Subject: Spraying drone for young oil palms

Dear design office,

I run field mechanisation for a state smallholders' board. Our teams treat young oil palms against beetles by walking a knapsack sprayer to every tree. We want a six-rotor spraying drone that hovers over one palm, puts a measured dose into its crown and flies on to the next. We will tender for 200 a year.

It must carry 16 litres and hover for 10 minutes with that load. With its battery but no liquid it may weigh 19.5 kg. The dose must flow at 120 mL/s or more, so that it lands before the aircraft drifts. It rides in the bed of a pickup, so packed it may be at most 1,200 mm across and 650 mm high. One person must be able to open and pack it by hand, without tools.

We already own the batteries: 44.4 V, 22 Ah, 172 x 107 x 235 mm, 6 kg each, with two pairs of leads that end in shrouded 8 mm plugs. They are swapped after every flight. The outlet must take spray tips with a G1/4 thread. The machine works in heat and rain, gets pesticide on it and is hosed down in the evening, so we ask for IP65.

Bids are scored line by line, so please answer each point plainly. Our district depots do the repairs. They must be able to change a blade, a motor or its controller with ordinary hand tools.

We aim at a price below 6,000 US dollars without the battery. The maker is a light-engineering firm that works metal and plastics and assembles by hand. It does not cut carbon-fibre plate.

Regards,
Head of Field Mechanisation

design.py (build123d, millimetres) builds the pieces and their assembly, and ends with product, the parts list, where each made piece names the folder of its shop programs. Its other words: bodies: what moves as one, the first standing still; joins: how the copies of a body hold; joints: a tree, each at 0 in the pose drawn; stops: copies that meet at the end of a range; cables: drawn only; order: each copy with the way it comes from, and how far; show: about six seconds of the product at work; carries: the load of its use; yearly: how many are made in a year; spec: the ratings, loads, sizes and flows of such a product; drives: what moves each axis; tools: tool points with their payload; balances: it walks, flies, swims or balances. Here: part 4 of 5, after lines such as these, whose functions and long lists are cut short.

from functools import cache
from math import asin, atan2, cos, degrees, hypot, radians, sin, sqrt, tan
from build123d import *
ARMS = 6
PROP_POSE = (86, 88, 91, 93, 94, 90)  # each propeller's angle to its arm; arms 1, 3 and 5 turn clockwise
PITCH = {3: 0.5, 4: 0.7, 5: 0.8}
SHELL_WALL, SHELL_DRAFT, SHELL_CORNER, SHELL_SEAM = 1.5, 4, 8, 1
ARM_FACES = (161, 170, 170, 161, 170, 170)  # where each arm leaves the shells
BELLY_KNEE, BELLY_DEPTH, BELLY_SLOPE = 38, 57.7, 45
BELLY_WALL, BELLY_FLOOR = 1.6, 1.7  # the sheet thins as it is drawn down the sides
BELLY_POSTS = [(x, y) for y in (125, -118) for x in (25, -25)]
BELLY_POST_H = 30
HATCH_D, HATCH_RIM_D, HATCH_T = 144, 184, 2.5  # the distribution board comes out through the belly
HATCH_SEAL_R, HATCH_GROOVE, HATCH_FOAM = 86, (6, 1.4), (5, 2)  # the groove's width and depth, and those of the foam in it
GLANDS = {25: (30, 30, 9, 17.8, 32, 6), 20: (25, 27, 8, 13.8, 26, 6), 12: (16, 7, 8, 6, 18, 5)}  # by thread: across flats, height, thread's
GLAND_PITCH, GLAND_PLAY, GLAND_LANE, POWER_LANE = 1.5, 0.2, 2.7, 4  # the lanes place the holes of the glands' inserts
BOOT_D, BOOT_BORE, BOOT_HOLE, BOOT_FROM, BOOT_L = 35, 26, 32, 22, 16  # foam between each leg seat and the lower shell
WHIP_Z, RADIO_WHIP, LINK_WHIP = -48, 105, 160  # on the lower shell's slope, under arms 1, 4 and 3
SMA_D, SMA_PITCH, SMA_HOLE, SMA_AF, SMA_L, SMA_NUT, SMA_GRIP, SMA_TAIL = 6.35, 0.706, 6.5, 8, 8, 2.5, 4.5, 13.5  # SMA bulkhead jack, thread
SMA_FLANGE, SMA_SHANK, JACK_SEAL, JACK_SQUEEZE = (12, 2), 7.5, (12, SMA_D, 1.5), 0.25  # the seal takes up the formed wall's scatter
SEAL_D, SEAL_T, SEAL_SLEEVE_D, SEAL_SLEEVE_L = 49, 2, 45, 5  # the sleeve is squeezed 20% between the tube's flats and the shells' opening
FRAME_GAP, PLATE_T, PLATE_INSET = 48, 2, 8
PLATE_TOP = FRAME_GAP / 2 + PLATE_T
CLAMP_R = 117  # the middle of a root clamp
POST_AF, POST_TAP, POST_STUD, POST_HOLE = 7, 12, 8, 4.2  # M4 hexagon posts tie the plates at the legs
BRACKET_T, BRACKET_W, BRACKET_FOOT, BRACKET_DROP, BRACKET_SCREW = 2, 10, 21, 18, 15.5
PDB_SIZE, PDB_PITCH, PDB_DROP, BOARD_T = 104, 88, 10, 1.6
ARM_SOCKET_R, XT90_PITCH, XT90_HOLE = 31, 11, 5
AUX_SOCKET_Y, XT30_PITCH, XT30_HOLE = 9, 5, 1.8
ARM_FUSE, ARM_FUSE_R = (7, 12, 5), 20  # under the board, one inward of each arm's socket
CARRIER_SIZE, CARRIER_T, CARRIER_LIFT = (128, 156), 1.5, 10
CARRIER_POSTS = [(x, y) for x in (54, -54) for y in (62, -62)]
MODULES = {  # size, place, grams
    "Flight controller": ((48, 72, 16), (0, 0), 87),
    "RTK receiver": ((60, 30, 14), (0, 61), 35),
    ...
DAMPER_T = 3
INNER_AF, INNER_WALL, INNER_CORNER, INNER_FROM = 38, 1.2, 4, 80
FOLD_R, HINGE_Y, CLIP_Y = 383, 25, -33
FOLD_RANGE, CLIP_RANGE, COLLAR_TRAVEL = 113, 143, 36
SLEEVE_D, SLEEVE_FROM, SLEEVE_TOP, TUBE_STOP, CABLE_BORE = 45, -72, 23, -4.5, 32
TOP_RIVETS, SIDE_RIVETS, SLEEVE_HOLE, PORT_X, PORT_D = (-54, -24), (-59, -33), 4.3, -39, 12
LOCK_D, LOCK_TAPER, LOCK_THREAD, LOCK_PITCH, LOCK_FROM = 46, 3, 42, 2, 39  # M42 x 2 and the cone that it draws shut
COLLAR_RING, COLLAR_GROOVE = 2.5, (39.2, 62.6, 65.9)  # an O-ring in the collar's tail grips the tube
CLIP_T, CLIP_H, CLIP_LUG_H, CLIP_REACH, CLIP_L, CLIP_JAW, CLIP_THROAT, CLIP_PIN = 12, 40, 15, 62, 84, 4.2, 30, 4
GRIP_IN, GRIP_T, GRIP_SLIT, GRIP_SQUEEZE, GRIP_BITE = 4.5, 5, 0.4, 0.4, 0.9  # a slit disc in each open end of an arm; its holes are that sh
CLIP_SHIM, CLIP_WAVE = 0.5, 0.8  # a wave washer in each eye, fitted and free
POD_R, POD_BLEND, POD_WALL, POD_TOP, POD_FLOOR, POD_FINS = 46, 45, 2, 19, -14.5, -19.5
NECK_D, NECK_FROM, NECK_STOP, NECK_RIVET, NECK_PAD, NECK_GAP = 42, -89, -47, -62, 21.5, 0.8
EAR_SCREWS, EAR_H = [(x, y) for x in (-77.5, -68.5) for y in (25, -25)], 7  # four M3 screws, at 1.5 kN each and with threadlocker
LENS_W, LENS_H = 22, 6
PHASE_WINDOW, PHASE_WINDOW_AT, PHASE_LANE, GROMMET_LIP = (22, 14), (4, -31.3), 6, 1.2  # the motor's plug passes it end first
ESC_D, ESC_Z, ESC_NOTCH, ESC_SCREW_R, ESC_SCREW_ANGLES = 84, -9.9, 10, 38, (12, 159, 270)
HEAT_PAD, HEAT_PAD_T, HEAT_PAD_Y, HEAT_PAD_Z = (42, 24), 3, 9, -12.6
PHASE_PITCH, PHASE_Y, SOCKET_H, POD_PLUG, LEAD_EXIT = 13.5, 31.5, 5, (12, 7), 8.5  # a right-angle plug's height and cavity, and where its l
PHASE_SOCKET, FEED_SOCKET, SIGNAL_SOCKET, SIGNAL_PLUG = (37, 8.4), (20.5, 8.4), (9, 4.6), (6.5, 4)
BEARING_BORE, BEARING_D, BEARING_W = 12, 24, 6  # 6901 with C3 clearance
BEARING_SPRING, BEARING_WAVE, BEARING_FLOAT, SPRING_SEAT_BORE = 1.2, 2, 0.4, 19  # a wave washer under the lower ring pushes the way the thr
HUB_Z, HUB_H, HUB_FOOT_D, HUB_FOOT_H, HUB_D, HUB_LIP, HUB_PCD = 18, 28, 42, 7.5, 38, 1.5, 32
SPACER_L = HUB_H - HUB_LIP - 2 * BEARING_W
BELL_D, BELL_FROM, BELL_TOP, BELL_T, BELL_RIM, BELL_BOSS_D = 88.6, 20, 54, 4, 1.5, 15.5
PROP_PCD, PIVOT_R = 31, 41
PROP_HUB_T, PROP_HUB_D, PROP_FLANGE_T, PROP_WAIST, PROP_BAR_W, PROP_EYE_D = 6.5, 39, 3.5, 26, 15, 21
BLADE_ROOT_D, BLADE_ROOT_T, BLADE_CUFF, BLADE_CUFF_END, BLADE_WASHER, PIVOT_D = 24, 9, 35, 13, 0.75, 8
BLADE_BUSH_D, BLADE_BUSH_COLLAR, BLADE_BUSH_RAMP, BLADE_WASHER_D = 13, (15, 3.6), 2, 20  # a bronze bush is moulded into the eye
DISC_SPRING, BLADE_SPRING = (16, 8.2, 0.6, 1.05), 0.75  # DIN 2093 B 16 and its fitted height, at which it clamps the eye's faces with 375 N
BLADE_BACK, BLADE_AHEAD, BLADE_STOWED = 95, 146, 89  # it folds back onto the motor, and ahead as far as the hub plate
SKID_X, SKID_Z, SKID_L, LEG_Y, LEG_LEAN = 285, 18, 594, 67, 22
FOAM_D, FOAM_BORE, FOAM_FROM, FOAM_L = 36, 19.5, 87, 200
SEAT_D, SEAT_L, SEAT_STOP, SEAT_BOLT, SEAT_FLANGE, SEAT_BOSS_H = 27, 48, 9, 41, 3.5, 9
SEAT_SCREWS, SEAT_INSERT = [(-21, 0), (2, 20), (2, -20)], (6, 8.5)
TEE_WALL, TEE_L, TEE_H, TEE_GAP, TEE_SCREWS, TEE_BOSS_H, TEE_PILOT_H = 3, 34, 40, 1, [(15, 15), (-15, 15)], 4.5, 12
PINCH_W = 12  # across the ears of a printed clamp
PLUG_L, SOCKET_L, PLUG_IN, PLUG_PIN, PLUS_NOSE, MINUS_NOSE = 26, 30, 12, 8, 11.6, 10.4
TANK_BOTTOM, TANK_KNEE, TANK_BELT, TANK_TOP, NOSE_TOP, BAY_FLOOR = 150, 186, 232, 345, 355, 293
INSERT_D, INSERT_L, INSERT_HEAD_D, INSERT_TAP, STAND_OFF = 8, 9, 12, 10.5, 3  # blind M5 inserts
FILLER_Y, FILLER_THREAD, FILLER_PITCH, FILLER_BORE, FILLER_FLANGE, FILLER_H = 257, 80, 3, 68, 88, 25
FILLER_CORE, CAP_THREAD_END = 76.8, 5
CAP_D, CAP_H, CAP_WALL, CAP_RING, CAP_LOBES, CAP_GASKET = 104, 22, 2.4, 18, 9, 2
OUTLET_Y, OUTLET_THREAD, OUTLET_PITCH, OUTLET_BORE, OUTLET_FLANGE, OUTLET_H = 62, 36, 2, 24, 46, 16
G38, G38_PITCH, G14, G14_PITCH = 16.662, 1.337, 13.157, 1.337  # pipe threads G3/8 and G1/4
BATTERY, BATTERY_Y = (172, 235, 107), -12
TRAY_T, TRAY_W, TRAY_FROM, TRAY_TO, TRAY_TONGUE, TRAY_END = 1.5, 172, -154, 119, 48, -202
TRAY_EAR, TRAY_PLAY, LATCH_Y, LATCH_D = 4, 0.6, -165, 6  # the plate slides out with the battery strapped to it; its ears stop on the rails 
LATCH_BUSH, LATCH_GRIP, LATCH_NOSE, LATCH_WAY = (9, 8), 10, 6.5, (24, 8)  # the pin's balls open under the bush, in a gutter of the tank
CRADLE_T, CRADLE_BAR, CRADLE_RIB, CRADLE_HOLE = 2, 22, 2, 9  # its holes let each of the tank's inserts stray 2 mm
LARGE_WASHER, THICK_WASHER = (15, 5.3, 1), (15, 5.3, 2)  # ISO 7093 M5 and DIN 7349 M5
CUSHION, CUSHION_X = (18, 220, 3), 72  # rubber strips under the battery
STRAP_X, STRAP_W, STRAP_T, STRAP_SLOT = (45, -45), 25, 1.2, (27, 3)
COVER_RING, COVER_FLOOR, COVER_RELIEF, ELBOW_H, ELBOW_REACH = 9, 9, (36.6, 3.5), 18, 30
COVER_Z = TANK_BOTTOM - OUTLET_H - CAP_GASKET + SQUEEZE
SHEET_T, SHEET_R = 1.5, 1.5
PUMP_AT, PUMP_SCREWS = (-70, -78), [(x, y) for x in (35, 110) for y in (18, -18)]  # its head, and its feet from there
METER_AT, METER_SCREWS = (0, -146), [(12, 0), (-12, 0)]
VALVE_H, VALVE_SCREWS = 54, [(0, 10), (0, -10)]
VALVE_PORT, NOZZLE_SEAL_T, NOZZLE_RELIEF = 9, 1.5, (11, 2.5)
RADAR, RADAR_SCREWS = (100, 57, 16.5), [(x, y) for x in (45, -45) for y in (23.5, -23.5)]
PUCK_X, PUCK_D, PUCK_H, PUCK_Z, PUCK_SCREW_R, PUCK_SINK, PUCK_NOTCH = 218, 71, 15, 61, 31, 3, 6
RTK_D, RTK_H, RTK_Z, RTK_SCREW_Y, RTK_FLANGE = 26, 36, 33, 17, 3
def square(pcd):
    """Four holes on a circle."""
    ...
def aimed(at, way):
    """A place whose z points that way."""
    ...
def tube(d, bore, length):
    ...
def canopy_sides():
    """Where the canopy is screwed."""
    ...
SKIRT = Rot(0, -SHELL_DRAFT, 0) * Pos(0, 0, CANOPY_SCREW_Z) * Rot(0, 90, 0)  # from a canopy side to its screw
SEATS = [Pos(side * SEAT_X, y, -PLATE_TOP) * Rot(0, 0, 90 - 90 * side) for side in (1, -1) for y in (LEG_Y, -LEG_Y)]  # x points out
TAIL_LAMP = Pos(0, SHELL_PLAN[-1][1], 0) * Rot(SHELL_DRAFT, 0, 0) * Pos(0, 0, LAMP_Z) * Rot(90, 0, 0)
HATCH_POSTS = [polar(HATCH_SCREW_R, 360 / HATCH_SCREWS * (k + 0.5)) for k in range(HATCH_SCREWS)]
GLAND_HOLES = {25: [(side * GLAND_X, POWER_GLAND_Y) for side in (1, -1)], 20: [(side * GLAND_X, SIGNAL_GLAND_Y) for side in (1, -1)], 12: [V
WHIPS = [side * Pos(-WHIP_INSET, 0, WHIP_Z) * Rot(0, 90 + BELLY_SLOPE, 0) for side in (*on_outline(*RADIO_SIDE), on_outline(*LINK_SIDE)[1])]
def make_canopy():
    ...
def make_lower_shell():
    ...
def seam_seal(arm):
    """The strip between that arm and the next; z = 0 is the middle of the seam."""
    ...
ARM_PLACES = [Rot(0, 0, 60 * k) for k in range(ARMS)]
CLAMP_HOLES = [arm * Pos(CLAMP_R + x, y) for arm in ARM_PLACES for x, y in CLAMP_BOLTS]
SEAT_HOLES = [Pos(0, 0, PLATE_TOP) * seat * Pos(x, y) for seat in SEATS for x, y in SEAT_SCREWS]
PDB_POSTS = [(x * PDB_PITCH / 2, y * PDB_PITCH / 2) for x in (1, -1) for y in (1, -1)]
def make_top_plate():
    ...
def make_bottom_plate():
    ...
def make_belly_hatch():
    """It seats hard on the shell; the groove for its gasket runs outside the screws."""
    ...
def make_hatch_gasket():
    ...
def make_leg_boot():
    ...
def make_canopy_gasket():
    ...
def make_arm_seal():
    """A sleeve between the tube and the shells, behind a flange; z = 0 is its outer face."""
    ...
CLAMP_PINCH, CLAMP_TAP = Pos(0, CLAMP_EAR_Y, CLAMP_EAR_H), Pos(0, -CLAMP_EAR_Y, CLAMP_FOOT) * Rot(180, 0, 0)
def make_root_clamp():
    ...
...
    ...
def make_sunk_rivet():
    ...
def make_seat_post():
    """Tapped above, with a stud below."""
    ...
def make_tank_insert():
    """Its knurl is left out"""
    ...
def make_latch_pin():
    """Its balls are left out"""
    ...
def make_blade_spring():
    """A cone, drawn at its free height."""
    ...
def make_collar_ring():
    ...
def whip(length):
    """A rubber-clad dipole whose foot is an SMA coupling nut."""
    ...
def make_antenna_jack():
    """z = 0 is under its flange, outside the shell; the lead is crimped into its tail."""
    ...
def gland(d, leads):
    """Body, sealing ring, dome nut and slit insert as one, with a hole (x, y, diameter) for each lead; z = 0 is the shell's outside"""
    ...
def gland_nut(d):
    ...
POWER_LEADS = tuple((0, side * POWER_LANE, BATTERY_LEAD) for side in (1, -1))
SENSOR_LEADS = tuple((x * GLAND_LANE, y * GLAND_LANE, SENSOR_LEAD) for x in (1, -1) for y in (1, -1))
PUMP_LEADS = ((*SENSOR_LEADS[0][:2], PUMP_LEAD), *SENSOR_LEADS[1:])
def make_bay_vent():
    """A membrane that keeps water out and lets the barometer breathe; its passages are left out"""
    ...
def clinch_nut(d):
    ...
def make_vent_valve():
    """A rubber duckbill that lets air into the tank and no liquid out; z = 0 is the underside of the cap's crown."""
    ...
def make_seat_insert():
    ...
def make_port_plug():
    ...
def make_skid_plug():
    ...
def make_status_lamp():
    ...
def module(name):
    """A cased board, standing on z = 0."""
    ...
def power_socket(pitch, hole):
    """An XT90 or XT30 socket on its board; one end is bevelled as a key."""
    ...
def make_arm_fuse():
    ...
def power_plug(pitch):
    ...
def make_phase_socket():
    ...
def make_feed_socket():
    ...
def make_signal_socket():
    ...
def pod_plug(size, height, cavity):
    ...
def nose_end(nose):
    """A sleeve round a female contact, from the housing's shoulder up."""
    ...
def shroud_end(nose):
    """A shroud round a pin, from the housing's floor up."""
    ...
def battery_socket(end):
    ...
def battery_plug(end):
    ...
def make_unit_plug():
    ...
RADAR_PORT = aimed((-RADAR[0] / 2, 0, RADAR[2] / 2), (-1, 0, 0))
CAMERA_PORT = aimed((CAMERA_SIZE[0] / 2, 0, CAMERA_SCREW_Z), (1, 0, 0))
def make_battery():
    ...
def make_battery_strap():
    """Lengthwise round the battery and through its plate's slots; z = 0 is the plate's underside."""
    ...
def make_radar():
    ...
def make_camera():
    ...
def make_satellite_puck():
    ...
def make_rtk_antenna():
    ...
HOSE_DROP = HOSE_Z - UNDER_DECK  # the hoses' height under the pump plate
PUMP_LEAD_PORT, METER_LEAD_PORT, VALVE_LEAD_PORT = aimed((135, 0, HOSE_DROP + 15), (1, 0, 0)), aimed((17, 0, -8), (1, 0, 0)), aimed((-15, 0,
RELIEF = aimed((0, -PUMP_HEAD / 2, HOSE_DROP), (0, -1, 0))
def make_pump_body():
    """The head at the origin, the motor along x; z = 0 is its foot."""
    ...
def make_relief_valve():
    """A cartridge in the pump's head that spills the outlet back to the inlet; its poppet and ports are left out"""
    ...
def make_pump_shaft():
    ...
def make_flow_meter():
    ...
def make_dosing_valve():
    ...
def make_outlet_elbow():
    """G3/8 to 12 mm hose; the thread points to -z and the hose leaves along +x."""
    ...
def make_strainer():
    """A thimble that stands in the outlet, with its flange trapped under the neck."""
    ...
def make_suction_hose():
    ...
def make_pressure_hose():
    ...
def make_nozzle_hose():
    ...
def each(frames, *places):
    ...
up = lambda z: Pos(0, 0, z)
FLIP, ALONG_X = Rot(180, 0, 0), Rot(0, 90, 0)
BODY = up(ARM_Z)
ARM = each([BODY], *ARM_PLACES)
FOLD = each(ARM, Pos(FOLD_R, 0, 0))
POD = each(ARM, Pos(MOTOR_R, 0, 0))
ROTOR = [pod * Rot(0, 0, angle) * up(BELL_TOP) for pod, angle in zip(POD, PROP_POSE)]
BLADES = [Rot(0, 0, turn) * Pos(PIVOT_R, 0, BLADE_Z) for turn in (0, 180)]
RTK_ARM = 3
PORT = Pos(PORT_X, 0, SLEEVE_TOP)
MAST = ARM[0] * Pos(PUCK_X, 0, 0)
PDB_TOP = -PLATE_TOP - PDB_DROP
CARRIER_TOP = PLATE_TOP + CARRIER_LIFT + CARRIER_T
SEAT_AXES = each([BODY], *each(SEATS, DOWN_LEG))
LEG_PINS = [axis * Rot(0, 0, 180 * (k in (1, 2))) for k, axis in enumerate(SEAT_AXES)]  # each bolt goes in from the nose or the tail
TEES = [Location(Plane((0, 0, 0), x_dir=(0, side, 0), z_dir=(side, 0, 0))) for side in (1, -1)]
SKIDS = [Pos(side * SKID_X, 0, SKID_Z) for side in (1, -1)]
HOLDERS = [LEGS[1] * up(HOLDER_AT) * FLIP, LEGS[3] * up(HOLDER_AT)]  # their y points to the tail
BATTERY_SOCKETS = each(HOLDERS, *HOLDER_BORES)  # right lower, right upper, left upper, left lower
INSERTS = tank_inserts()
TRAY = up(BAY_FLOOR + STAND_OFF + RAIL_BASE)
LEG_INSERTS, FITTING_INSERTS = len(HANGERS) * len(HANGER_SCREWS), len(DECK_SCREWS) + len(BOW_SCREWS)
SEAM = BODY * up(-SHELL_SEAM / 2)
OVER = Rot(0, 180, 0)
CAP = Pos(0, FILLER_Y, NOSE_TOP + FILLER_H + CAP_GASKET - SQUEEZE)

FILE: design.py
OUTLET = Pos(0, OUTLET_Y, 0)
on_body = lambda points, z, turn=Pos(): [BODY * Pos(x, y, z) * turn for x, y in points]
module_at = lambda name, z: on_body([MODULES[name][1]], z)
SLOPE_WALL = BELLY_WALL * (1 + tan(radians(BELLY_SLOPE - SHELL_DRAFT) / 2) * (1 - tan(radians(SHELL_DRAFT)))) * cos(radians(BELLY_SLOPE))
JACKS = each(each([BODY], *WHIPS), up(JACK_SEAL[2] - JACK_SQUEEZE))
ROOT_GRIPS = each(ARM, Pos(INNER_FROM, 0, 0) * ALONG_X)
RADARS = [FRONT_RADAR, HEIGHT_RADAR, REAR_RADAR]
CRADLE_SEATS = each(INSERTS[LEG_INSERTS:-FITTING_INSERTS], up(STAND_OFF + CRADLE_T))

AT = {
    "Bottom plate": [BODY * up(-PLATE_TOP)],
    "Top plate": [BODY * up(FRAME_GAP / 2)],
    "Root clamp": each(ARM, Pos(CLAMP_R, 0, 0) * FLIP, Pos(CLAMP_R, 0, 0)),
    "Clamp screw": each(ARM, *each([Pos(CLAMP_R, 0, 0)], FLIP * CLAMP_PINCH, CLAMP_PINCH)),
    "Root nut": each([BODY * up(-PLATE_TOP)], *each(CLAMP_HOLES, FLIP)),
    "Root bolt": each([BODY * up(PLATE_TOP)], *CLAMP_HOLES),
    "Canopy": [BODY],
    "Lower shell": [BODY],
    "Nose seal": [SEAM],
    "Tail seal": [SEAM],
    "Front side seal": [SEAM, SEAM * OVER],
    "Rear side seal": [SEAM, SEAM * OVER],
    "Belly hatch": [BODY * up(-BELLY_DEPTH - HATCH_T)],
    "Hatch gasket": [BODY * up(-BELLY_DEPTH - HATCH_GROOVE[1])],
    "Canopy gasket": [BODY * up(PLATE_TOP)],
    "Canopy bracket": each([BODY], *canopy_sides()),
    "Clinch nut": each(each([BODY], *canopy_sides()), *each(BRACKET_HOLES, up(-BRACKET_T) * FLIP)),
    "Bracket screw": each(each([BODY], *canopy_sides()), Pos(-BRACKET_SCREW, 0, PLATE_TOP)),
    "Canopy screw": each(each([BODY], *canopy_sides()), SKIRT),
    "Long standoff": on_body(BELLY_POSTS + HATCH_POSTS, -PLATE_TOP - BELLY_POST_H),
    "Short standoff": on_body(PDB_POSTS, PDB_TOP) + on_body(CARRIER_POSTS, PLATE_TOP),
    "Plate screw": on_body(BELLY_POSTS + HATCH_POSTS + PDB_POSTS, -FRAME_GAP / 2) + on_body(CARRIER_POSTS, FRAME_GAP / 2, FLIP),
    "Shell screw": on_body(BELLY_POSTS, -BELLY_DEPTH, FLIP) + on_body(HATCH_POSTS, -BELLY_DEPTH - HATCH_T, FLIP),
    "Battery gland": on_body(GLAND_HOLES[25], -BELLY_DEPTH, FLIP),
    "Pump gland": on_body(GLAND_HOLES[20][:1], -BELLY_DEPTH, FLIP),
    "Sensor gland": on_body(GLAND_HOLES[20][1:], -BELLY_DEPTH, FLIP),
    "Bay vent": on_body(GLAND_HOLES[12], -BELLY_DEPTH, FLIP),
    **{name: on_body(GLAND_HOLES[d], BELLY_FLOOR - BELLY_DEPTH) for name, d in (("Large gland nut", 25), ("Small gland nut", 20), ("Vent nut", 12))},
    "Antenna jack": JACKS,
    "Jack seal": each([BODY], *WHIPS),
    "Jack nut": each([BODY], *each(WHIPS, up(-SLOPE_WALL) * FLIP)),
    "Radio antenna": each(JACKS[:2], up(SMA_L - SMA_GRIP)),
    "Link antenna": each(JACKS[2:], up(SMA_L - SMA_GRIP)),
    "Status lamp": [BODY * TAIL_LAMP],
    "Distribution board": [BODY * up(PDB_TOP - BOARD_T)],
    "Board screw": on_body(PDB_POSTS, PDB_TOP - BOARD_T, FLIP),
    "Arm socket": each([BODY * up(PDB_TOP)], *ARM_SOCKETS),
    "Arm plug": each([BODY * up(PDB_TOP + XT90_PITCH)], *ARM_SOCKETS),
    "Arm fuse": each([BODY * up(PDB_TOP - BOARD_T)], *each(ARM_PLACES, Pos(ARM_FUSE_R, 0) * FLIP)),
    "Auxiliary socket": each([BODY * up(PDB_TOP)], *AUX_SOCKETS),
    "Auxiliary plug": each([BODY * up(PDB_TOP + XT30_PITCH)], *AUX_SOCKETS),
    "Avionics carrier": [BODY * up(CARRIER_TOP - CARRIER_T)],
    "Carrier screw": on_body(CARRIER_POSTS, CARRIER_TOP),
    "Damping pad": module_at("Flight controller", CARRIER_TOP),
    "Flight controller": module_at("Flight controller", CARRIER_TOP + DAMPER_T),
    **{name: module_at(name, CARRIER_TOP) for name in ("RTK receiver", "CAN hub", "Radio")},
    **{name: module_at(name, -FRAME_GAP / 2) for name in ("Power module", "Pump controller")},

    "Inner tube": ARM,
    "Root grip": ROOT_GRIPS[:RTK_ARM] + ROOT_GRIPS[RTK_ARM + 1:],
    "Antenna grip": [ROOT_GRIPS[RTK_ARM]],

    "Arm seal": [arm * Pos(r + SEAL_T, 0, 0) * Rot(0, -90, 0) for arm, r in zip(ARM, ARM_FACES)],
    "Fold inner": FOLD,
    "Fold rivet": each(FOLD, *rivet_seats()),
    "Port plug": each(FOLD[:RTK_ARM] + FOLD[RTK_ARM + 1:], PORT),
    "Fold outer": FOLD,
    "Socket rivet": each(FOLD, *SOCKET_RIVETS),
    "Hinge bush": each(FOLD, Pos(0, HINGE_Y, -HINGE_BUSH[2] / 2)),
    "Hinge bolt": each(FOLD, Pos(0, HINGE_Y, SLEEVE_TOP + 0.5)),
    "Hinge nut": each(FOLD, Pos(0, HINGE_Y, -SLEEVE_TOP - 0.5) * FLIP),
    "Lock collar": each(FOLD, ALONG_X),
    "Collar ring": each(FOLD, ALONG_X * up(sum(COLLAR_GROOVE[1:]) / 2)),
    "Arm clip": each(FOLD, Location(Plane((0, CLIP_Y, 0), x_dir=(-1, 0, 0), z_dir=(0, 1, 0)))),
    "Clip washer": each(FOLD, *[Pos(0, CLIP_Y, 0) * turn * up(CLIP_LUG_H + (CLIP_SHIM - CLIP_WAVE) / 2) for turn in (Pos(), FLIP)]),
    "Clip bolt": each(FOLD, Pos(0, CLIP_Y, CLIP_H / 2)),
    "Clip nut": each(FOLD, Pos(0, CLIP_Y, -CLIP_H / 2) * FLIP),
    "Outer tube": ARM,
    "Cable grip": each(POD, Pos(NECK_STOP - GRIP_IN - GRIP_T, 0, 0) * ALONG_X),
    "Antenna mast": [MAST],
    "Mast bolt": [MAST * MAST_PINCH],
    "Mast nut": [MAST * MAST_PINCH * up(-PINCH_W) * FLIP],
    "Satellite puck": [MAST * up(PUCK_Z)],
    "Puck screw": [MAST * Pos(x, y, PUCK_Z + PUCK_H - PUCK_SINK) for x, y in PUCK_SCREWS],
    "Antenna saddle": [FOLD[RTK_ARM] * PORT],
    "RTK antenna": [FOLD[RTK_ARM] * Pos(PORT_X, 0, RTK_Z)],
    "Antenna screw": [FOLD[RTK_ARM] * Pos(PORT_X, side * RTK_SCREW_Y, RTK_Z + RTK_FLANGE) for side in (1, -1)],

    "Pod upper": POD,
    "Pod lower": POD,
    "Ear screw": each(POD, *[Pos(x, y, EAR_H) for x, y in EAR_SCREWS]),
    "Pod screw": each(POD, *[Pos(x, y, POD_FLOOR) * FLIP for x, y in POD_SCREWS]),
    "Pod rivet": each(POD, Pos(NECK_RIVET, 0, NECK_PAD)),
    "Pod lens": each(POD, up(-LENS_H)),
    "Heat pad": each(POD, Pos(0, HEAT_PAD_Y, HEAT_PAD_Z)),
    "Controller board": each(POD, up(ESC_Z)),
    "Controller screw": each(POD, *[Pos(x, y, ESC_TOP) for x, y in ESC_SCREWS]),
    "Potting": POD,
    **{f"{name} socket": each(POD, place) for name, place in POD_SOCKETS.items()},
    **{f"{name} plug": each(POD, place * up(SOCKET_H)) for name, place in POD_SOCKETS.items()},
    "Phase grommet": each(POD, *[Pos(*PHASE_WINDOW_AT, POD_TOP) * Rot(0, 0, turn) for turn in (0, 180)]),
    "Stator hub": each(POD, up(HUB_Z)),
    "Hub screw": each(POD, *[Pos(x, y, HUB_SEAT_Z) * FLIP for x, y in square(HUB_PCD)]),
    "Stator": each(POD, up(HUB_Z + HUB_FOOT_H)),
    **{name: each(POD, up(HUB_Z + BEARING_W + SPACER_L), up(HUB_Z)) for name in ("Bearing outer ring", "Bearing inner ring")},
    "Inner spacer": each(POD, up(HUB_Z + BEARING_W)),
    "Outer spacer": each(POD, up(HUB_Z + BEARING_W + BEARING_FLOAT)),
    "Bearing spring": each(POD, up(HUB_Z - (BEARING_SPRING + BEARING_WAVE) / 2)),
    "Rotor cap": ROTOR,
    "Motor shaft": ROTOR,
    "Flux ring": each(POD, up(BELL_FROM)),
    "Magnet ring": each(POD, up(HUB_Z + HUB_FOOT_H)),
    "Thrust washer": each(POD, up(HUB_Z - LARGE_WASHER[2])),
    "Thrust screw": each(POD, up(HUB_Z - LARGE_WASHER[2]) * FLIP),
    "Propeller hub": ROTOR,
    "Propeller screw": each(ROTOR, *[Pos(x, y, PROP_FLANGE_T) for x, y in square(PROP_PCD)]),
    "Pivot sleeve": each(ROTOR, *[Pos(x, y, PROP_HUB_T) for x, y in PIVOTS]),
    "Blade spring": each(ROTOR, *[Pos(x, y, PROP_HUB_T + (BLADE_SPRING + DISC_SPRING[3]) / 2) * FLIP for x, y in PIVOTS]),
    "Blade washer": each(each(ROTOR, *BLADES), up(-BLADE_ROOT_T / 2 - BLADE_WASHER), up(BLADE_ROOT_T / 2)),
    "Blade CW": each(ROTOR[0::2], *BLADES),
    "Blade CCW": each(ROTOR[1::2], *BLADES),
    "Blade bush": each(ROTOR, *BLADES),
    "Hub plate": each(ROTOR, up(PROP_HUB_T + PIVOT_L)),
    "Blade bolt": each(ROTOR, *[Pos(x, y, SHAFT_TOP) for x, y in PIVOTS]),

    "Leg seat": SEAT_AXES,
    "Leg boot": each(SEAT_AXES, up(-BOOT_FROM - BOOT_L)),
    "Seat insert": each([BODY * up(-PLATE_TOP)], *SEAT_HOLES),
    "Seat post": each([BODY * up(-FRAME_GAP / 2)], *SEAT_HOLES),
    "Seat block": each([BODY * up(PLATE_T)], *SEATS),
    "Seat screw": each([BODY * up(PLATE_TOP)], *SEAT_HOLES),
    "Leg": LEGS,
    "Leg bolt": each(LEG_PINS, aimed((0, SEAT_D / 2 - 0.1, -SEAT_BOLT), (0, 1, 0))),
    "Leg nut": each(LEG_PINS, aimed((0, 0.1 - SEAT_D / 2, -SEAT_BOLT), (0, -1, 0))),
    "Tee half": each(LEGS, *TEES),
    "Tee screw": each(each(LEGS, *TEES), Pos(*TEE_SCREWS[0], TEE_BOSS_H)),
    "Skid": each(SKIDS, Rot(90, 0, 0) * up(-SKID_L / 2)),
    "Skid sleeve": each(SKIDS, *[Rot(turn, 0, 0) * up(FOAM_FROM) for turn in (90, -90)]),
    "Skid plug": each(SKIDS, *[Rot(turn, 0, 0) * up(SKID_L / 2) for turn in (90, -90)]),
    "Tank bracket": HANGERS,
    "Pinch screw": each(HANGERS, *HANGER_PINCHES),
    "Tank screw": each(HANGERS, *HANGER_EYES),
    "Plug holder": HOLDERS,
    "Holder bolt": each(HOLDERS, *HOLDER_PINCHES),
    "Holder nut": each(HOLDERS, *each(HOLDER_PINCHES, up(-PINCH_W) * FLIP)),
    "Battery socket": BATTERY_SOCKETS[0::2],
    "Plus socket": BATTERY_SOCKETS[1::2],
    "Plus plug": each(BATTERY_SOCKETS[1::2], up(SOCKET_L / 2)),
    "Minus plug": each(BATTERY_SOCKETS[0::2], up(SOCKET_L / 2)),

    "Tank": [Pos()],
    "Tank boss": INSERTS,
    "Tank insert": INSERTS,
    "Fitting screw": each(INSERTS[-FITTING_INSERTS:], up(STAND_OFF + SHEET_T)),
    "Battery cradle": [Pos(0, BATTERY_Y, BAY_FLOOR + STAND_OFF)],
    "Latch bush": [Pos(0, LATCH_Y, BAY_FLOOR + STAND_OFF + LATCH_TOP - LATCH_BUSH[1])],
    "Rail washer": CRADLE_SEATS,
    "Rail screw": each(CRADLE_SEATS, up(THICK_WASHER[2])),
    "Latch pin": [TRAY * Pos(0, LATCH_Y, TRAY_T)],
    "Filler neck": [Pos(0, FILLER_Y, NOSE_TOP)],
    "Filler cap": [CAP],
    "Vent valve": [CAP],
    "Cap seal": [CAP * up(-CAP_GASKET)],
    "Outlet neck": [OUTLET * up(TANK_BOTTOM) * FLIP],
    "Strainer": [OUTLET * up(COVER_Z)],
    "Outlet seal": [OUTLET * up(COVER_Z)],
    "Outlet cover": [OUTLET * up(COVER_Z)],
    "Outlet elbow": [OUTLET * up(COVER_Z - COVER_FLOOR) * Rot(0, 180, 0)],
    "Battery plate": [TRAY],
    "Battery cushion": [TRAY * Pos(side * CUSHION_X, BATTERY_Y, TRAY_T) for side in (1, -1)],
    "Battery": [TRAY * Pos(0, BATTERY_Y, TRAY_T + CUSHION[2])],
    "Battery strap": [TRAY * Pos(x, BATTERY_Y, 0) for x in STRAP_X],
    "Pump plate": [QUARTER],
    "Pump body": [PUMP],
    "Pump shaft": [PUMP * up(HOSE_DROP)],
    "Relief valve": [PUMP * RELIEF],
    "Flow meter": [METER],
    "Dosing valve": [VALVE],
    "Nozzle seal": [VALVE * up(VALVE_PORT - VALVE_H - NOZZLE_SEAL_T)],
    "Spot nozzle": [VALVE * up(-VALVE_H)],
    "Unit screw": each(DECK_UNITS, up(SHEET_T)),
    **{name: [Pos()] for name in ("Suction hose", "Pressure hose", "Nozzle hose")},
    "Radar bracket": [QUARTER],
    "Obstacle radar": [FRONT_RADAR, REAR_RADAR],
    "Height radar": [HEIGHT_RADAR],
    "Radar nut": radar_nuts(*RADARS),
    "Radar screw": each(RADARS, *[Pos(x, y, RADAR[2]) for x, y in RADAR_SCREWS]),
    "Camera bracket": [QUARTER],
    "Camera nut": each(CAMERA_BOLTS, up(-2 * SHEET_T) * FLIP),
    "Camera bolt": CAMERA_BOLTS,
    "Camera": [CAMERA],
    "Camera screw": CAMERA_SCREWS,
    "Unit plug": [*each(RADARS, RADAR_PORT), VALVE * VALVE_LEAD_PORT, METER * METER_LEAD_PORT, PUMP * PUMP_LEAD_PORT, CAMERA * CAMERA_PORT],
}


def placed(name, piece):
    return [place * piece for place in AT[name]]


if __name__ == "__main__":
    assembly = Compound(children=[
        *placed("Bottom plate", make_bottom_plate()),  # Bottom plate
        *placed("Top plate", make_top_plate()),  # Top plate
        *placed("Root clamp", make_root_clamp()),  # Root clamp
        *placed("Clamp screw", socket_screw(4, 25)),  # Clamp screw
        *placed("Root nut", clinch_nut(4)),  # Root nut
        *placed("Root bolt", socket_screw(4, 55)),  # Root bolt
        *placed("Canopy", make_canopy()),  # Canopy
        *placed("Lower shell", make_lower_shell()),  # Lower shell
        *placed("Nose seal", seam_seal(1)),  # Nose seal
        *placed("Tail seal", seam_seal(4)),  # Tail seal
        *placed("Front side seal", seam_seal(0)),  # Front side seal
        *placed("Rear side seal", seam_seal(5)),  # Rear side seal
        *placed("Belly hatch", make_belly_hatch()),  # Belly hatch
        *placed("Hatch gasket", make_hatch_gasket()),  # Hatch gasket
        *placed("Canopy gasket", make_canopy_gasket()),  # Canopy gasket
        *placed("Canopy bracket", make_canopy_bracket()),  # Canopy bracket
        *placed("Clinch nut", clinch_nut(3)),  # Clinch nut
        *placed("Bracket screw", button_screw(3, 6)),  # Bracket screw
        *placed("Canopy screw", button_screw(3, 6)),  # Canopy screw
        *placed("Long standoff", hexagon(5.5, BELLY_POST_H, 3)),  # Long standoff
        *placed("Short standoff", hexagon(5.5, PDB_DROP, 3)),  # Short standoff
        *placed("Plate screw", button_screw(3, 6)),  # Plate screw
        *placed("Shell screw", button_screw(3, 10)),  # Shell screw
        *placed("Battery gland", gland(25, POWER_LEADS)),  # Battery gland
        *placed("Pump gland", gland(20, PUMP_LEADS)),  # Pump gland
        *placed("Sensor gland", gland(20, SENSOR_LEADS)),  # Sensor gland
        *placed("Bay vent", make_bay_vent()),  # Bay vent
        *placed("Large gland nut", gland_nut(25)),  # Large gland nut
        *placed("Small gland nut", gland_nut(20)),  # Small gland nut
        *placed("Vent nut", gland_nut(12)),  # Vent nut
        *placed("Antenna jack", make_antenna_jack()),  # Antenna jack
        *placed("Jack seal", tube(*JACK_SEAL)),  # Jack seal
        *placed("Jack nut", hexagon(SMA_AF, SMA_NUT, SMA_D)),  # Jack nut
        *placed("Status lamp", make_status_lamp()),  # Status lamp
        *placed("Distribution board", make_distribution_board()),  # Distribution board
        *placed("Board screw", button_screw(3, 6)),  # Board screw
        *placed("Arm socket", power_socket(XT90_PITCH, XT90_HOLE)),  # Arm socket
        *placed("Arm plug", power_plug(XT90_PITCH)),  # Arm plug
        *placed("Arm fuse", make_arm_fuse()),  # Arm fuse
        *placed("Auxiliary socket", power_socket(XT30_PITCH, XT30_HOLE)),  # Auxiliary socket
        *placed("Auxiliary plug", power_plug(XT30_PITCH)),  # Auxiliary plug
        *placed("Avionics carrier", make_avionics_carrier()),  # Avionics carrier
        *placed("Carrier screw", button_screw(3, 6)),  # Carrier screw
        *placed("Damping pad", make_damping_pad()),  # Damping pad
        *placed("Flight controller", module("Flight controller")),  # Flight controller
        *placed("RTK receiver", module("RTK receiver")),  # RTK receiver
        *placed("CAN hub", module("CAN hub")),  # CAN hub
        *placed("Radio", module("Radio")),  # Radio
        *placed("Power module", module("Power module")),  # Power module
        *placed("Pump controller", module("Pump controller")),  # Pump controller
        *placed("Inner tube", make_inner_tube()),  # Inner tube
        *placed("Root grip", make_root_grip()),  # Root grip
        *placed("Antenna grip", make_antenna_grip()),  # Antenna grip
        *placed("Arm seal", make_arm_seal()),  # Arm seal
        *placed("Fold inner", make_fold_inner()),  # Fold inner
        *placed("Fold rivet", make_blind_rivet()),  # Fold rivet
        *placed("Port plug", make_port_plug()),  # Port plug
        *placed("Fold outer", make_fold_outer()),  # Fold outer
        *placed("Socket rivet", make_sunk_rivet()),  # Socket rivet
        *placed("Hinge bush", make_hinge_bush()),  # Hinge bush
        *placed("Hinge bolt", button_screw(5, 55)),  # Hinge bolt
        *placed("Hinge nut", lock_nut(5)),  # Hinge nut
        *placed("Lock collar", make_lock_collar()),  # Lock collar
        *placed("Collar ring", make_collar_ring()),  # Collar ring
        *placed("Arm clip", make_arm_clip()),  # Arm clip
        *placed("Clip washer", tube(9, 4.3, CLIP_WAVE)),  # Clip washer
        *placed("Clip bolt", button_screw(4, 45)),  # Clip bolt
        *placed("Clip nut", lock_nut(4)),  # Clip nut
        *placed("Outer tube", make_outer_tube()),  # Outer tube
        *placed("Cable grip", make_cable_grip()),  # Cable grip
        *placed("Antenna mast", make_antenna_mast()),  # Antenna mast
        *placed("Mast bolt", socket_screw(3, 16)),  # Mast bolt
        *placed("Mast nut", lock_nut(3)),  # Mast nut
        *placed("Satellite puck", make_satellite_puck()),  # Satellite puck
        *placed("Puck screw", tapping_screw(2.9, 19)),  # Puck screw
        *placed("Antenna saddle", make_antenna_saddle()),  # Antenna saddle
        *placed("RTK antenna", make_rtk_antenna()),  # RTK antenna
        *placed("Antenna screw", tapping_screw(2.9, 9.5)),  # Antenna screw
        *placed("Radio antenna", whip(RADIO_WHIP)),  # Radio antenna
        *placed("Link antenna", whip(LINK_WHIP)),  # Link antenna
        *placed("Pod upper", make_pod_upper()),  # Pod upper
        *placed("Pod lower", make_pod_lower()),  # Pod lower
        *placed("Ear screw", socket_screw(3, 14)),  # Ear screw
        *placed("Pod screw", socket_screw(3, 20)),  # Pod screw
        *placed("Pod rivet", make_blind_rivet()),  # Pod rivet
        *placed("Pod lens", make_pod_lens()),  # Pod lens
        *placed("Heat pad", make_heat_pad()),  # Heat pad
        *placed("Controller board", make_controller_board()),  # Controller board
        *placed("Controller screw", button_screw(3, 6)),  # Controller screw
        *placed("Potting", make_potting()),  # Potting
        *placed("Phase socket", make_phase_socket()),  # Phase socket
        *placed("Phase plug", pod_plug(PHASE_SOCKET, *POD_PLUG)),  # Phase plug
        *placed("Feed socket", make_feed_socket()),  # Feed socket
        *placed("Feed plug", pod_plug(FEED_SOCKET, *POD_PLUG)),  # Feed plug
        *placed("Signal socket", make_signal_socket()),  # Signal socket
        *placed("Signal plug", pod_plug(SIGNAL_SOCKET, *SIGNAL_PLUG)),  # Signal plug
        *placed("Phase grommet", make_phase_grommet()),  # Phase grommet
        *placed("Stator hub", make_stator_hub()),  # Stator hub
        *placed("Hub screw", socket_screw(3, 8)),  # Hub screw
        *placed("Stator", make_stator()),  # Stator
        *placed("Bearing outer ring", tube(BEARING_D, 16.2, BEARING_W)),  # Bearing outer ring
        *placed("Bearing inner ring", tube(15.8, BEARING_BORE, BEARING_W)),  # Bearing inner ring
        *placed("Inner spacer", make_inner_spacer()),  # Inner spacer
        *placed("Outer spacer", make_outer_spacer()),  # Outer spacer
        *placed("Bearing spring", tube(BEARING_D - 0.4, 21.2, BEARING_WAVE)),  # Bearing spring
        *placed("Rotor cap", make_rotor_cap()),  # Rotor cap
        *placed("Motor shaft", make_motor_shaft()),  # Motor shaft
        *placed("Flux ring", make_flux_ring()),  # Flux ring
        *placed("Magnet ring", make_magnet_ring()),  # Magnet ring
        *placed("Thrust washer", tube(*LARGE_WASHER)),  # Thrust washer
        *placed("Thrust screw", button_screw(5, 10)),  # Thrust screw
        *placed("Propeller hub", make_propeller_hub()),  # Propeller hub
        *placed("Propeller screw", socket_screw(3, 8)),  # Propeller screw
        *placed("Pivot sleeve", make_pivot_sleeve()),  # Pivot sleeve
        *placed("Blade spring", make_blade_spring()),  # Blade spring
        *placed("Blade washer", tube(BLADE_WASHER_D, PIVOT_D + 0.2, BLADE_WASHER)),  # Blade washer
        *placed("Blade CW", make_blade_cw()),  # Blade CW
        *placed("Blade CCW", make_blade_ccw()),  # Blade CCW
        *placed("Blade bush", make_blade_bush()),  # Blade bush
        *placed("Hub plate", make_hub_plate()),  # Hub plate
        *placed("Blade bolt", button_screw(5, 20)),  # Blade bolt
        *placed("Leg seat", make_leg_seat()),  # Leg seat
        *placed("Leg boot", make_leg_boot()),  # Leg boot
        *placed("Seat insert", make_seat_insert()),  # Seat insert
        *placed("Seat post", make_seat_post()),  # Seat post
        *placed("Seat block", make_seat_block()),  # Seat block
        *placed("Seat screw", socket_screw(4, 12)),  # Seat screw
        *placed("Leg", make_leg()),  # Leg
        *placed("Leg bolt", socket_screw(3, 35)),  # Leg bolt
        *placed("Leg nut", lock_nut(3)),  # Leg nut
        *placed("Tee half", make_tee_half()),  # Tee half
        *placed("Tee screw", tapping_screw(3.5, 16)),  # Tee screw
        *placed("Skid", make_skid()),  # Skid
        *placed("Skid sleeve", make_skid_sleeve()),  # Skid sleeve
        *placed("Skid plug", make_skid_plug()),  # Skid plug
        *placed("Tank bracket", make_tank_bracket()),  # Tank bracket
        *placed("Pinch screw", socket_screw(3, 12)),  # Pinch screw
        *placed("Tank screw", button_screw(5, 12)),  # Tank screw
        *placed("Plug holder", make_plug_holder()),  # Plug holder
        *placed("Holder bolt", socket_screw(3, 16)),  # Holder bolt
        *placed("Holder nut", lock_nut(3)),  # Holder nut
        *placed("Battery socket", battery_socket(nose_end(MINUS_NOSE))),  # Battery socket
        *placed("Plus socket", battery_socket(shroud_end(PLUS_NOSE))),  # Plus socket
        *placed("Plus plug", battery_plug(nose_end(PLUS_NOSE))),  # Plus plug
        *placed("Minus plug", battery_plug(shroud_end(MINUS_NOSE))),  # Minus plug
        *placed("Tank", make_tank()),  # Tank
        *placed("Tank boss", make_tank_boss()),  # Tank boss
        *placed("Tank insert", make_tank_insert()),  # Tank insert
        *placed("Fitting screw", button_screw(5, 10)),  # Fitting screw
        *placed("Battery cradle", make_battery_cradle()),  # Battery cradle
        *placed("Latch bush", tube(LATCH_BUSH[0], LATCH_D, LATCH_BUSH[1])),  # Latch bush
        *placed("Rail washer", tube(*THICK_WASHER)),  # Rail washer
        *placed("Rail screw", button_screw(5, 12)),  # Rail screw
        *placed("Latch pin", make_latch_pin()),  # Latch pin
        *placed("Filler neck", make_filler_neck()),  # Filler neck
        *placed("Filler cap", make_filler_cap()),  # Filler cap
        *placed("Vent valve", make_vent_valve()),  # Vent valve
        *placed("Cap seal", make_cap_seal()),  # Cap seal
        *placed("Outlet neck", make_outlet_neck()),  # Outlet neck

        *placed("Strainer", make_strainer()),  # Strainer
        *placed("Outlet seal", make_outlet_seal()),  # Outlet seal
        *placed("Outlet cover", make_outlet_cover()),  # Outlet cover
        *placed("Outlet elbow", make_outlet_elbow()),  # Outlet elbow
        *placed("Battery plate", make_battery_plate()),  # Battery plate
        *placed("Battery cushion", make_battery_cushion()),  # Battery cushion
        *placed("Battery", make_battery()),  # Battery
        *placed("Battery strap", make_battery_strap()),  # Battery strap
        *placed("Pump plate", make_pump_plate()),  # Pump plate
        *placed("Pump body", make_pump_body()),  # Pump body
        *placed("Pump shaft", make_pump_shaft()),  # Pump shaft
        *placed("Relief valve", make_relief_valve()),  # Relief valve
        *placed("Flow meter", make_flow_meter()),  # Flow meter
        *placed("Dosing valve", make_dosing_valve()),  # Dosing valve
        *placed("Nozzle seal", make_nozzle_seal()),  # Nozzle seal
        *placed("Spot nozzle", make_spot_nozzle()),  # Spot nozzle
        *placed("Unit screw", button_screw(4, 6)),  # Unit screw
        *placed("Suction hose", make_suction_hose()),  # Suction hose
        *placed("Pressure hose", make_pressure_hose()),  # Pressure hose
        *placed("Nozzle hose", make_nozzle_hose()),  # Nozzle hose
        *placed("Radar bracket", make_radar_bracket()),  # Radar bracket
        *placed("Obstacle radar", make_radar()),  # Obstacle radar
        *placed("Height radar", make_radar()),  # Height radar
        *placed("Radar nut", clinch_nut(3)),  # Radar nut
        *placed("Radar screw", button_screw(3, 20)),  # Radar screw
        *placed("Camera bracket", make_camera_bracket()),  # Camera bracket
        *placed("Camera nut", clinch_nut(3)),  # Camera nut
        *placed("Camera bolt", button_screw(3, 6)),  # Camera bolt
        *placed("Camera", make_camera()),  # Camera
        *placed("Camera screw", button_screw(3, 6)),  # Camera screw
        *placed("Unit plug", make_unit_plug()),  # Unit plug
    ])


# ---------------------------------------------------------------- product
WHITE, MILKY, NYLON, CARBON, BLADE = "#f1f0f5 plastic", "#e4e0e4 plastic", "#2b2c38 plastic", "#30313f plastic", "#3d3d50 plastic"
ANODISED, PAINTED = "#232637 anodised", "#232637 paint"

MOTOR = "frameless brushless outrunner motor 8120, 36 slots, 42 poles, 100 KV, 44.4 V 80 A"
PUMP_UNIT = "diaphragm pump with motor 12 V 120 W, 10 L/min, 13 bar, with a pressure switch that stops it at 6 bar"


def made(material, finish, *names):
    return {name: {"folder": name.lower().replace(" ", "_"), "material": material, "finish": finish} for name in names}


def standard(size, *names):
    return {name: {"bought": size} for name in names}


def unit(sold_as, material, finish, grams, *threads, **more):
    return {"bought": sold_as, "material": material, "finish": finish, "grams": grams, **({"threads": list(threads)} if threads else {}), **more}


def thread(d, start, end, male=False, pitch=None):
    return {"male": male, "d": d, "pitch": pitch or PITCH[d], "from": list(start), "to": list(end)}


def taps(d, points, start, end):
    return [thread(d, (x, y, start), (x, y, end)) for x, y in points]


PIECES = {
    **made("phenolic laminate", CARBON, "Avionics carrier"),
    **made("PA6-GF30", NYLON, "Fold inner", "Lock collar", "Leg seat", "Tee half"),
    **made("ASA", WHITE, "Canopy", "Lower shell", "Belly hatch"),
    **made("rubber EPDM", "black rubber", "Canopy gasket", "Arm seal", "Root grip", "Antenna grip", "Cable grip", "Phase grommet", "Nozzle seal", "Battery cushion", "Cap seal", "Outlet seal"),
    **made("aluminium 5052-H32", "aluminium", "Canopy bracket"),
    **made("FR4", "green plastic", "Distribution board", "Controller board"),
    **made("foam", "dark grey rubber", "Damping pad", "Hatch gasket", "Leg boot"),
    **made("aluminium 5052-H32", ANODISED, "Camera bracket", "Battery plate", "Pump plate", "Radar bracket"),
    **made("aluminium 6061-T6", ANODISED, "Bottom plate", "Top plate", "Inner tube", "Fold outer", "Tank bracket"),
    **made("PA6", NYLON, "Arm clip"),
    **made("PA12", NYLON, "Antenna mast", "Antenna saddle", "Plug holder", "Seat block", "Battery cradle"),
    **made("aluminium A380", PAINTED, "Pod upper", "Pod lower"),
    **made("aluminium A380", "aluminium", "Root clamp"),
    **made("phosphor bronze", "bronze", "Blade bush"),
    **made("acrylic", "clear", "Pod lens"),
    **made("silicone", "grey rubber", "Heat pad"),
    **made("aluminium 6061-T6", "aluminium", "Stator hub", "Inner spacer", "Outer spacer"),
    **made("aluminium 7075-T6", ANODISED, "Rotor cap", "Propeller hub"),
    **made("stainless steel 303", "stainless steel", "Motor shaft", "Pivot sleeve", "Hinge bush", "Spot nozzle"),
    **made("mild steel S235", PAINTED, "Flux ring"),
    **made("PA6-GF30", BLADE, "Blade CW", "Blade CCW"),
    **made("aluminium 7075-T6", "#4a3a3a anodised", "Hub plate"),
    **made("foam", "#2f2e3a rubber", "Skid sleeve"),
    **made("HDPE", MILKY, "Tank", "Tank boss", "Filler neck", "Outlet neck"),
    **made("PP", NYLON, "Filler cap"),
    **made("acetal (POM)", NYLON, "Outlet cover"),
    **standard("ISO10511 M3", "Mast nut", "Leg nut", "Holder nut"),
    **standard("ISO10511 M4", "Clip nut"),
    **standard("ISO7040 M5", "Hinge nut"),
    **standard("ISO4762 M3x12", "Pinch screw"),
    **standard("ISO4762 M3x14", "Ear screw"),
    **standard("ISO4762 M3x16", "Mast bolt", "Holder bolt"),
    **standard("ISO4762 M3x20", "Pod screw"),
    **standard("ISO4762 M3x35", "Leg bolt"),
    **standard("ISO4762 M3x8", "Hub screw", "Propeller screw"),
    **standard("ISO4762 M4x12", "Seat screw"),
    **standard("ISO4762 M4x25", "Clamp screw"),
    **standard("ISO4762 M4x55", "Root bolt"),
    **standard("ISO7380 M3x6", "Bracket screw", "Canopy screw", "Plate screw", "Board screw", "Carrier screw", "Camera bolt", "Camera screw", "Controller screw"),
    **standard("ISO7380 M3x20", "Radar screw"),
    **standard("ISO7380 M4x45", "Clip bolt"),
    **standard("ISO7380 M4x6", "Unit screw"),
    **standard("ISO7380 M5x10", "Thrust screw", "Fitting screw"),
    **standard("ISO7380 M5x12", "Tank screw", "Rail screw"),
    **standard("ORING 35x2.5", "Collar ring"),
    **standard("ISO7380 M5x20", "Blade bolt"),
    **standard("ISO7380 M5x55", "Hinge bolt"),
    **standard("BEARING 6901", "Bearing outer ring", "Bearing inner ring"),
    **standard("CLINCH M3", "Clinch nut", "Radar nut", "Camera nut"),
    **standard("CLINCH M4", "Root nut"),
    "Shell screw": unit("self-sealing button head screw M3 x 10, with a captive O-ring under its head, stainless", "stainless steel 304", "stainless steel", 0.7, thread(3, (0, 0, 0), (0, 0, -10), True)),
    "Seat insert": unit("knurled blind insert M4 for moulding in, DIN 16903, brass, 6 x 8.5", "brass", "brass", 1.2, thread(4, (0, 0, 0), (0, 0, 1 - SEAT_INSERT[1]))),
    **standard("TAPPING 2.9x19", "Puck screw"),
    **standard("TAPPING 3.5x16", "Tee screw"),
    **standard("TAPPING 2.9x9.5", "Antenna screw"),
    **{name: unit("blind rivet 4 x 10, dome, aluminium, grip 5 to 6.5", "aluminium AlMg3.5", "aluminium", 0.8, set=True) for name in ("Fold rivet", "Pod rivet")},
    "Thrust washer": unit("large washer ISO7093 M5, 15 x 1, stainless", "stainless steel 304", "stainless steel", 1.2),
    "Rail washer": unit("thick washer DIN 7349 M5, 15 x 2, stainless", "stainless steel 304", "stainless steel", 2.4),
    "Socket rivet": unit("blind rivet 4 x 10, countersunk, aluminium, grip 5 to 6.5", "aluminium AlMg3.5", "aluminium", 0.6, set=True),
    "Clip washer": unit("wave spring washer DIN 137 B M4, 4.3 x 9, stainless", "stainless spring steel 301", "stainless steel", 0.15, flexible=True),
    "Bearing spring": unit("wave spring washer 21.2 x 23.6 x 0.25, for a 24 mm bearing, 30 N at 1.2 high", "stainless spring steel 301", "stainless steel", 0.25, flexible=True),
    "Blade spring": unit("disc spring DIN 2093 B, 16 x 8.2 x 0.6, 410 N, stainless", "stainless spring steel 301", "stainless steel", 0.7, flexible=True),
    "Blade washer": unit("PTFE-faced thrust washer 8.2 x 20 x 0.75, stainless back", "stainless steel 304", "dark grey paint", 1.4),
    "Long standoff": unit("hexagon standoff M3 x 30, female-female, 5.5 across flats, aluminium", "aluminium", "aluminium", 1.6, thread(3, (0, 0, 0), (0, 0, BELLY_POST_H))),
    "Short standoff": unit("hexagon standoff M3 x 10, female-female, 5.5 across flats, aluminium", "aluminium", "aluminium", 0.5, thread(3, (0, 0, 0), (0, 0, PDB_DROP))),
    "Seat post": unit("hexagon standoff M4 x 48, male-female, 7 across flats, stainless", "stainless steel 304", "stainless steel", 15.5,
                      thread(4, (0, 0, 0), (0, 0, -POST_STUD), True), thread(4, (0, 0, FRAME_GAP), (0, 0, FRAME_GAP - POST_TAP))),
    "Tank insert": unit("knurled blind insert M5 with flange, for moulding in, brass, 8 x 12", "brass", "brass", 3.6, *taps(5, [(0, 0)], STAND_OFF, STAND_OFF - INSERT_TAP)),
    "Latch bush": unit("plain bush 6 x 9 x 8 for a ball lock pin, stainless", "stainless steel 304", "stainless steel", 2.2),
    "Latch pin": unit("ball lock pin 6 x 10 with push button, stainless", "stainless steel 304", "stainless steel", 11),
    **{name: unit("self-adhesive T-section sealing strip 9 x 3, cut to length", "rubber EPDM", "light grey rubber", grams)
       for name, grams in (("Nose seal", 2.2), ("Tail seal", 2.1), ("Front side seal", 2.2), ("Rear side seal", 2.2))},
    "Potting": unit("clear two-part silicone potting gel", "silicone", "clear", 27),
    "Port plug": unit("rubber blanking plug for a 12 mm hole, 5 mm wall, head 15.5", "rubber EPDM", "#2b2c38 rubber", 0.7),
    "Vent valve": unit("duckbill valve for a 4 mm hole, opens at 5 mbar", "rubber FKM", "#2b2c38 rubber", 0.2),
    "Skid plug": unit("tube end plug for tube dia. 20 x 1-2", "polyethylene", NYLON, 1.5),
    **{name: unit(f"cable gland M{d} x 1.5, nylon, IP68, with sealing ring and slit insert for {leads} mm", "PA6", NYLON, grams, thread(d, (0, 0, 0), (0, 0, -GLANDS[d][2]), True, GLAND_PITCH))
       for name, d, leads, grams in (("Battery gland", 25, "2 x 6.5", 21), ("Pump gland", 20, "3 x 3 and 1 x 5", 14), ("Sensor gland", 20, "4 x 3", 14))},
    "Bay vent": unit("membrane vent plug M12 x 1.5 with O-ring, IP68", "PA6", NYLON, 2, thread(12, (0, 0, 0), (0, 0, -GLANDS[12][2]), True, GLAND_PITCH)),
    **{name: unit(f"gland locknut M{d} x 1.5, nylon", "PA6", NYLON, grams, thread(d, (0, 0, 0), (0, 0, GLANDS[d][5]), pitch=GLAND_PITCH))
       for name, d, grams in (("Large gland nut", 25, 2.8), ("Small gland nut", 20, 1.9), ("Vent nut", 12, 1))},
    "Antenna jack": unit("SMA bulkhead jack, front mounting, IP67, on a coaxial lead", "brass", "nickel", 5,
                         thread(SMA_D, (0, 0, SMA_FLANGE[1]), (0, 0, SMA_L), True, SMA_PITCH), thread(SMA_D, (0, 0, -1), (0, 0, -SMA_SHANK), True, SMA_PITCH)),
    "Jack seal": unit("rubber sealing washer 1/4 inch, 12 x 1.5", "rubber EPDM", "black rubber", 0.15),
    "Jack nut": unit("serrated SMA bulkhead nut 1/4-36, 8 across flats", "brass", "nickel", 0.5, thread(SMA_D, (0, 0, 0), (0, 0, SMA_NUT), pitch=SMA_PITCH)),
    "Outer tube": unit("carbon fibre tube 35 x 32.5, cut to length", "carbon fibre", CARBON, 76),
    "Leg": unit("carbon fibre tube 20 x 17.5, cut to length", "carbon fibre", CARBON, 51),
    "Skid": unit("carbon fibre tube 20 x 17.5, cut to length 594", "carbon fibre", CARBON, 67),
    "Stator": unit(MOTOR, "silicon steel and copper", "copper", 310),
    "Magnet ring": unit(MOTOR, "neodymium", "nickel", 72),
    "Arm socket": unit("XT90 board socket, 90 A", "PA6", "yellow plastic", 7),
    "Arm plug": unit("XT90 cable plug, 90 A", "PA6", "yellow plastic", 7),
    "Arm fuse": unit("surface-mount fuse 100 A, 75 V DC", "FR4", WHITE, 1),
    "Phase socket": unit("keyed three-pole board socket, sealed, 90 A", "PA6", "yellow plastic", 6),
    "Phase plug": unit("keyed three-pole right-angle cable plug, sealed, 90 A", "PA6", "yellow plastic", 6),
    "Feed socket": unit("keyed two-pole board socket, sealed, 90 A", "PA6", "yellow plastic", 4),
    "Feed plug": unit("keyed two-pole right-angle cable plug, sealed, 90 A", "PA6", "yellow plastic", 4),
    "Signal socket": unit("keyed three-pole board socket, 2 mm pitch, sealed, 2 A", "PA6", NYLON, 0.4),
    "Signal plug": unit("keyed three-pole cable plug, 2 mm pitch, sealed, 2 A", "PA6", NYLON, 0.3),
    "Unit plug": unit("keyed push-pull cable plug, sealed to IP67, 12 A", "PA6", NYLON, 3),
    "Auxiliary socket": unit("XT30 board socket, 30 A", "PA6", "yellow plastic", 1),
    "Auxiliary plug": unit("XT30 cable plug, 30 A", "PA6", "yellow plastic", 1),
    "Battery socket": unit("shrouded 8 mm socket, female, black, 250 A", "PA6", NYLON, 12),
    "Plus socket": unit("shrouded 8 mm socket, male with anti-spark tip, red, 250 A", "PA6", "#c8284a plastic", 12),
    "Plus plug": unit("shrouded 8 mm plug, female, red, 250 A", "PA6", "#c8284a plastic", 12),
    "Minus plug": unit("shrouded 8 mm plug, male, black, 250 A", "PA6", NYLON, 12),
    "Battery": unit("lithium polymer battery pack 12S 44.4 V 22 Ah with protection board, thermistor and two lead pairs", "pouch cells in a plastic case", "#1e1f24 plastic", 6000),
    "Battery strap": unit("hook-and-loop strap 25 x 850", "fabric", "black fabric", 16, flexible=True),
    **{name: unit(sold_as, "circuit board in an ABS case", "#1e1f24 plastic", MODULES[name][2]) for name, sold_as in {
        "Flight controller": "agricultural flight controller with inertial sensors and barometer, 5 V 2 W", "RTK receiver": "RTK satellite receiver with 433 MHz link, 5 V 1.5 W",
        "CAN hub": "CAN hub, 12 V 2 A", "Radio": "2.4 GHz control and video radio, 12 V 4 W", "Power module": "power module 44.4 V to 5 V 3 A and 12 V 3 A",
        "Pump controller": "potted pump controller 44.4 V to 12 V 15 A, with valve output"}.items()},
    "Status lamp": unit("LED status lamp 5 V 0.5 W, panel 12 mm", "PC", "#d8dce0 plastic", 4),
    "Camera": unit("FPV camera 12 V 1.5 W, IP67, field of view 130 x 100 degrees", "ABS", "#1e1f24 plastic", 22, *[thread(3, tap.position, (tap * up(-6)).position) for tap in CAMERA_TAPS]),
    "Satellite puck": unit("GNSS antenna with compass, 5 V 0.5 W", "ABS", NYLON, 45),
    "RTK antenna": unit("helical RTK antenna, 5 V 0.2 W", "ABS", NYLON, 18),
    **{name: unit(f"{band} whip with SMA plug, IP67", "TPU", NYLON, grams, thread(SMA_D, (0, 0, 0), (0, 0, SMA_GRIP), pitch=SMA_PITCH))
       for name, band, grams in (("Radio antenna", "2.4 GHz dipole", 10), ("Link antenna", "433 MHz", 14))},
    "Obstacle radar": unit("77 GHz obstacle radar, 12 V 2.5 W", "PC", "#1e1f24 plastic", 90),
    "Height radar": unit("24 GHz height radar, 12 V 1.5 W", "PC", "#1e1f24 plastic", 81),
    "Pump body": unit(PUMP_UNIT, "PA6-GF30", "#1e1f24 plastic", 520, *taps(4, PUMP_SCREWS, 0, -6),
                      thread(G14, RELIEF.position, (RELIEF * up(-VALVE_PORT)).position, pitch=G14_PITCH)),
    "Pump shaft": unit(PUMP_UNIT, "steel", "steel", 180),
    "Relief valve": unit("bypass relief cartridge G1/4 with captive O-ring, 10 L/min, opens at 8 bar", "acetal (POM)", NYLON, 14, thread(G14, (0, 0, 0), (0, 0, 1 - VALVE_PORT), True, G14_PITCH)),
    "Flow meter": unit("turbine flow meter 5 V, 1 to 10 L/min, 16 bar, push-in 8 mm", "acetal (POM)", "#1e1f24 plastic", 40, *taps(4, METER_SCREWS, 0, -6)),
    "Dosing valve": unit("solenoid valve 2/2, 12 V 5 W, closed at rest, 16 bar, G1/4", "PA6-GF30", "#1e1f24 plastic", 85,
                         *taps(4, VALVE_SCREWS, 0, -6), thread(G14, (0, 0, -VALVE_H), (0, 0, VALVE_PORT - VALVE_H), pitch=G14_PITCH)),
    "Outlet elbow": unit("push-in elbow G3/8 with captive O-ring, 12 mm tube", "acetal (POM)", NYLON, 18, thread(G38, (0, 0, 0), (0, 0, -8), True, G38_PITCH)),
    "Strainer": unit("tank outlet strainer 24 mm, 50 mesh stainless", "PP", "blue plastic", 4),
    "Suction hose": unit("polyurethane hose 12 x 9, Shore 98 A, bursts at 30 bar", "TPU", "#e6e4ea plastic", 9, flexible=True),
    **{name: unit("braided polyurethane hose 8 x 5.5 for push-in ports, works at 20 bar, bursts at 60 bar", "TPU", "#e6e4ea plastic", grams, flexible=True)
       for name, grams in (("Pressure hose", 10), ("Nozzle hose", 10))},
}
# Every screw that ends in metal without a locking nut is set with threadlocker.
PIECES["Blade bolt"]["finish"] = "blackened steel"
PIECES["Hinge bolt"]["finish"] = "zinc steel"  # class 10.9, zinc flake coated: its thread lies in the loaded cheek
for name in ("Ear screw", "Clip bolt", "Propeller screw", "Puck screw", "Antenna screw", "Radar screw", "Fitting screw"):
    PIECES[name]["finish"] = "stainless steel"
for name, planned in {
        "Fold outer": thread(LOCK_THREAD, (LOCK_FROM, 0, 0), (LOCK_TO, 0, 0), True, LOCK_PITCH),
        "Lock collar": thread(LOCK_THREAD, (0, 0, COLLAR_THREAD[0]), (0, 0, COLLAR_THREAD[1]), False, LOCK_PITCH),
        "Filler neck": thread(FILLER_THREAD, (0, 0, 6), (0, 0, FILLER_H), True, FILLER_PITCH),
        "Filler cap": thread(FILLER_THREAD, (0, 0, -CAP_RING), (0, 0, -CAP_THREAD_END), False, FILLER_PITCH),
        "Outlet neck": thread(OUTLET_THREAD, (0, 0, 5), (0, 0, OUTLET_H), True, OUTLET_PITCH),
        "Spot nozzle": thread(G14, (0, 0, NOZZLE_RELIEF[1]), (0, 0, NOZZLE_SPIGOT), True, G14_PITCH),
        "Outlet cover": thread(OUTLET_THREAD, (0, 0, COVER_RELIEF[1]), (0, 0, COVER_RING), False, OUTLET_PITCH)}.items():
    PIECES[name]["threads"] = [planned]


def copies(*names):
    return [f"{name}-{k + 1}" for name in names for k in range(len(AT[name]))]


def of_arm(k, *names):
    """The copies of those pieces on one arm."""
    return [copy for name in names for copy in copies(name)[k * len(AT[name]) // ARMS:(k + 1) * len(AT[name]) // ARMS]]


def blades_of(k):
    return copies("Blade CCW" if k % 2 else "Blade CW")[k // 2 * 2:k // 2 * 2 + 2]


def place_of(copy):
    name, number = copy.rsplit("-", 1)
    return AT[name][int(number) - 1]


def point(place, *at):
    return [round(v, 3) for v in (place * Pos(*at)).position]


def way(place, *along):
    return [round(v, 6) for v in (place * Pos(*along)).position - place.position]


def paired(first, second, how):
    return [[a, b, how] for a, b in zip(first, second)]


UP, DOWN = [0, 0, 1], [0, 0, -1]
COLLAR_OPEN = COLLAR_TRAVEL / LOCK_PITCH * 360
CAP_OPEN = CAP_RING / FILLER_PITCH * 360
BODIES, JOINTS, STOPS = {"frame": []}, [], []


def stowed(k):
    """The joint values that lay a propeller's blades back along its arm."""
    n = k + 1
    return {f"rotor {n}": 90 - PROP_POSE[k], f"blade {n}a": BLADE_STOWED, f"blade {n}b": -BLADE_STOWED}
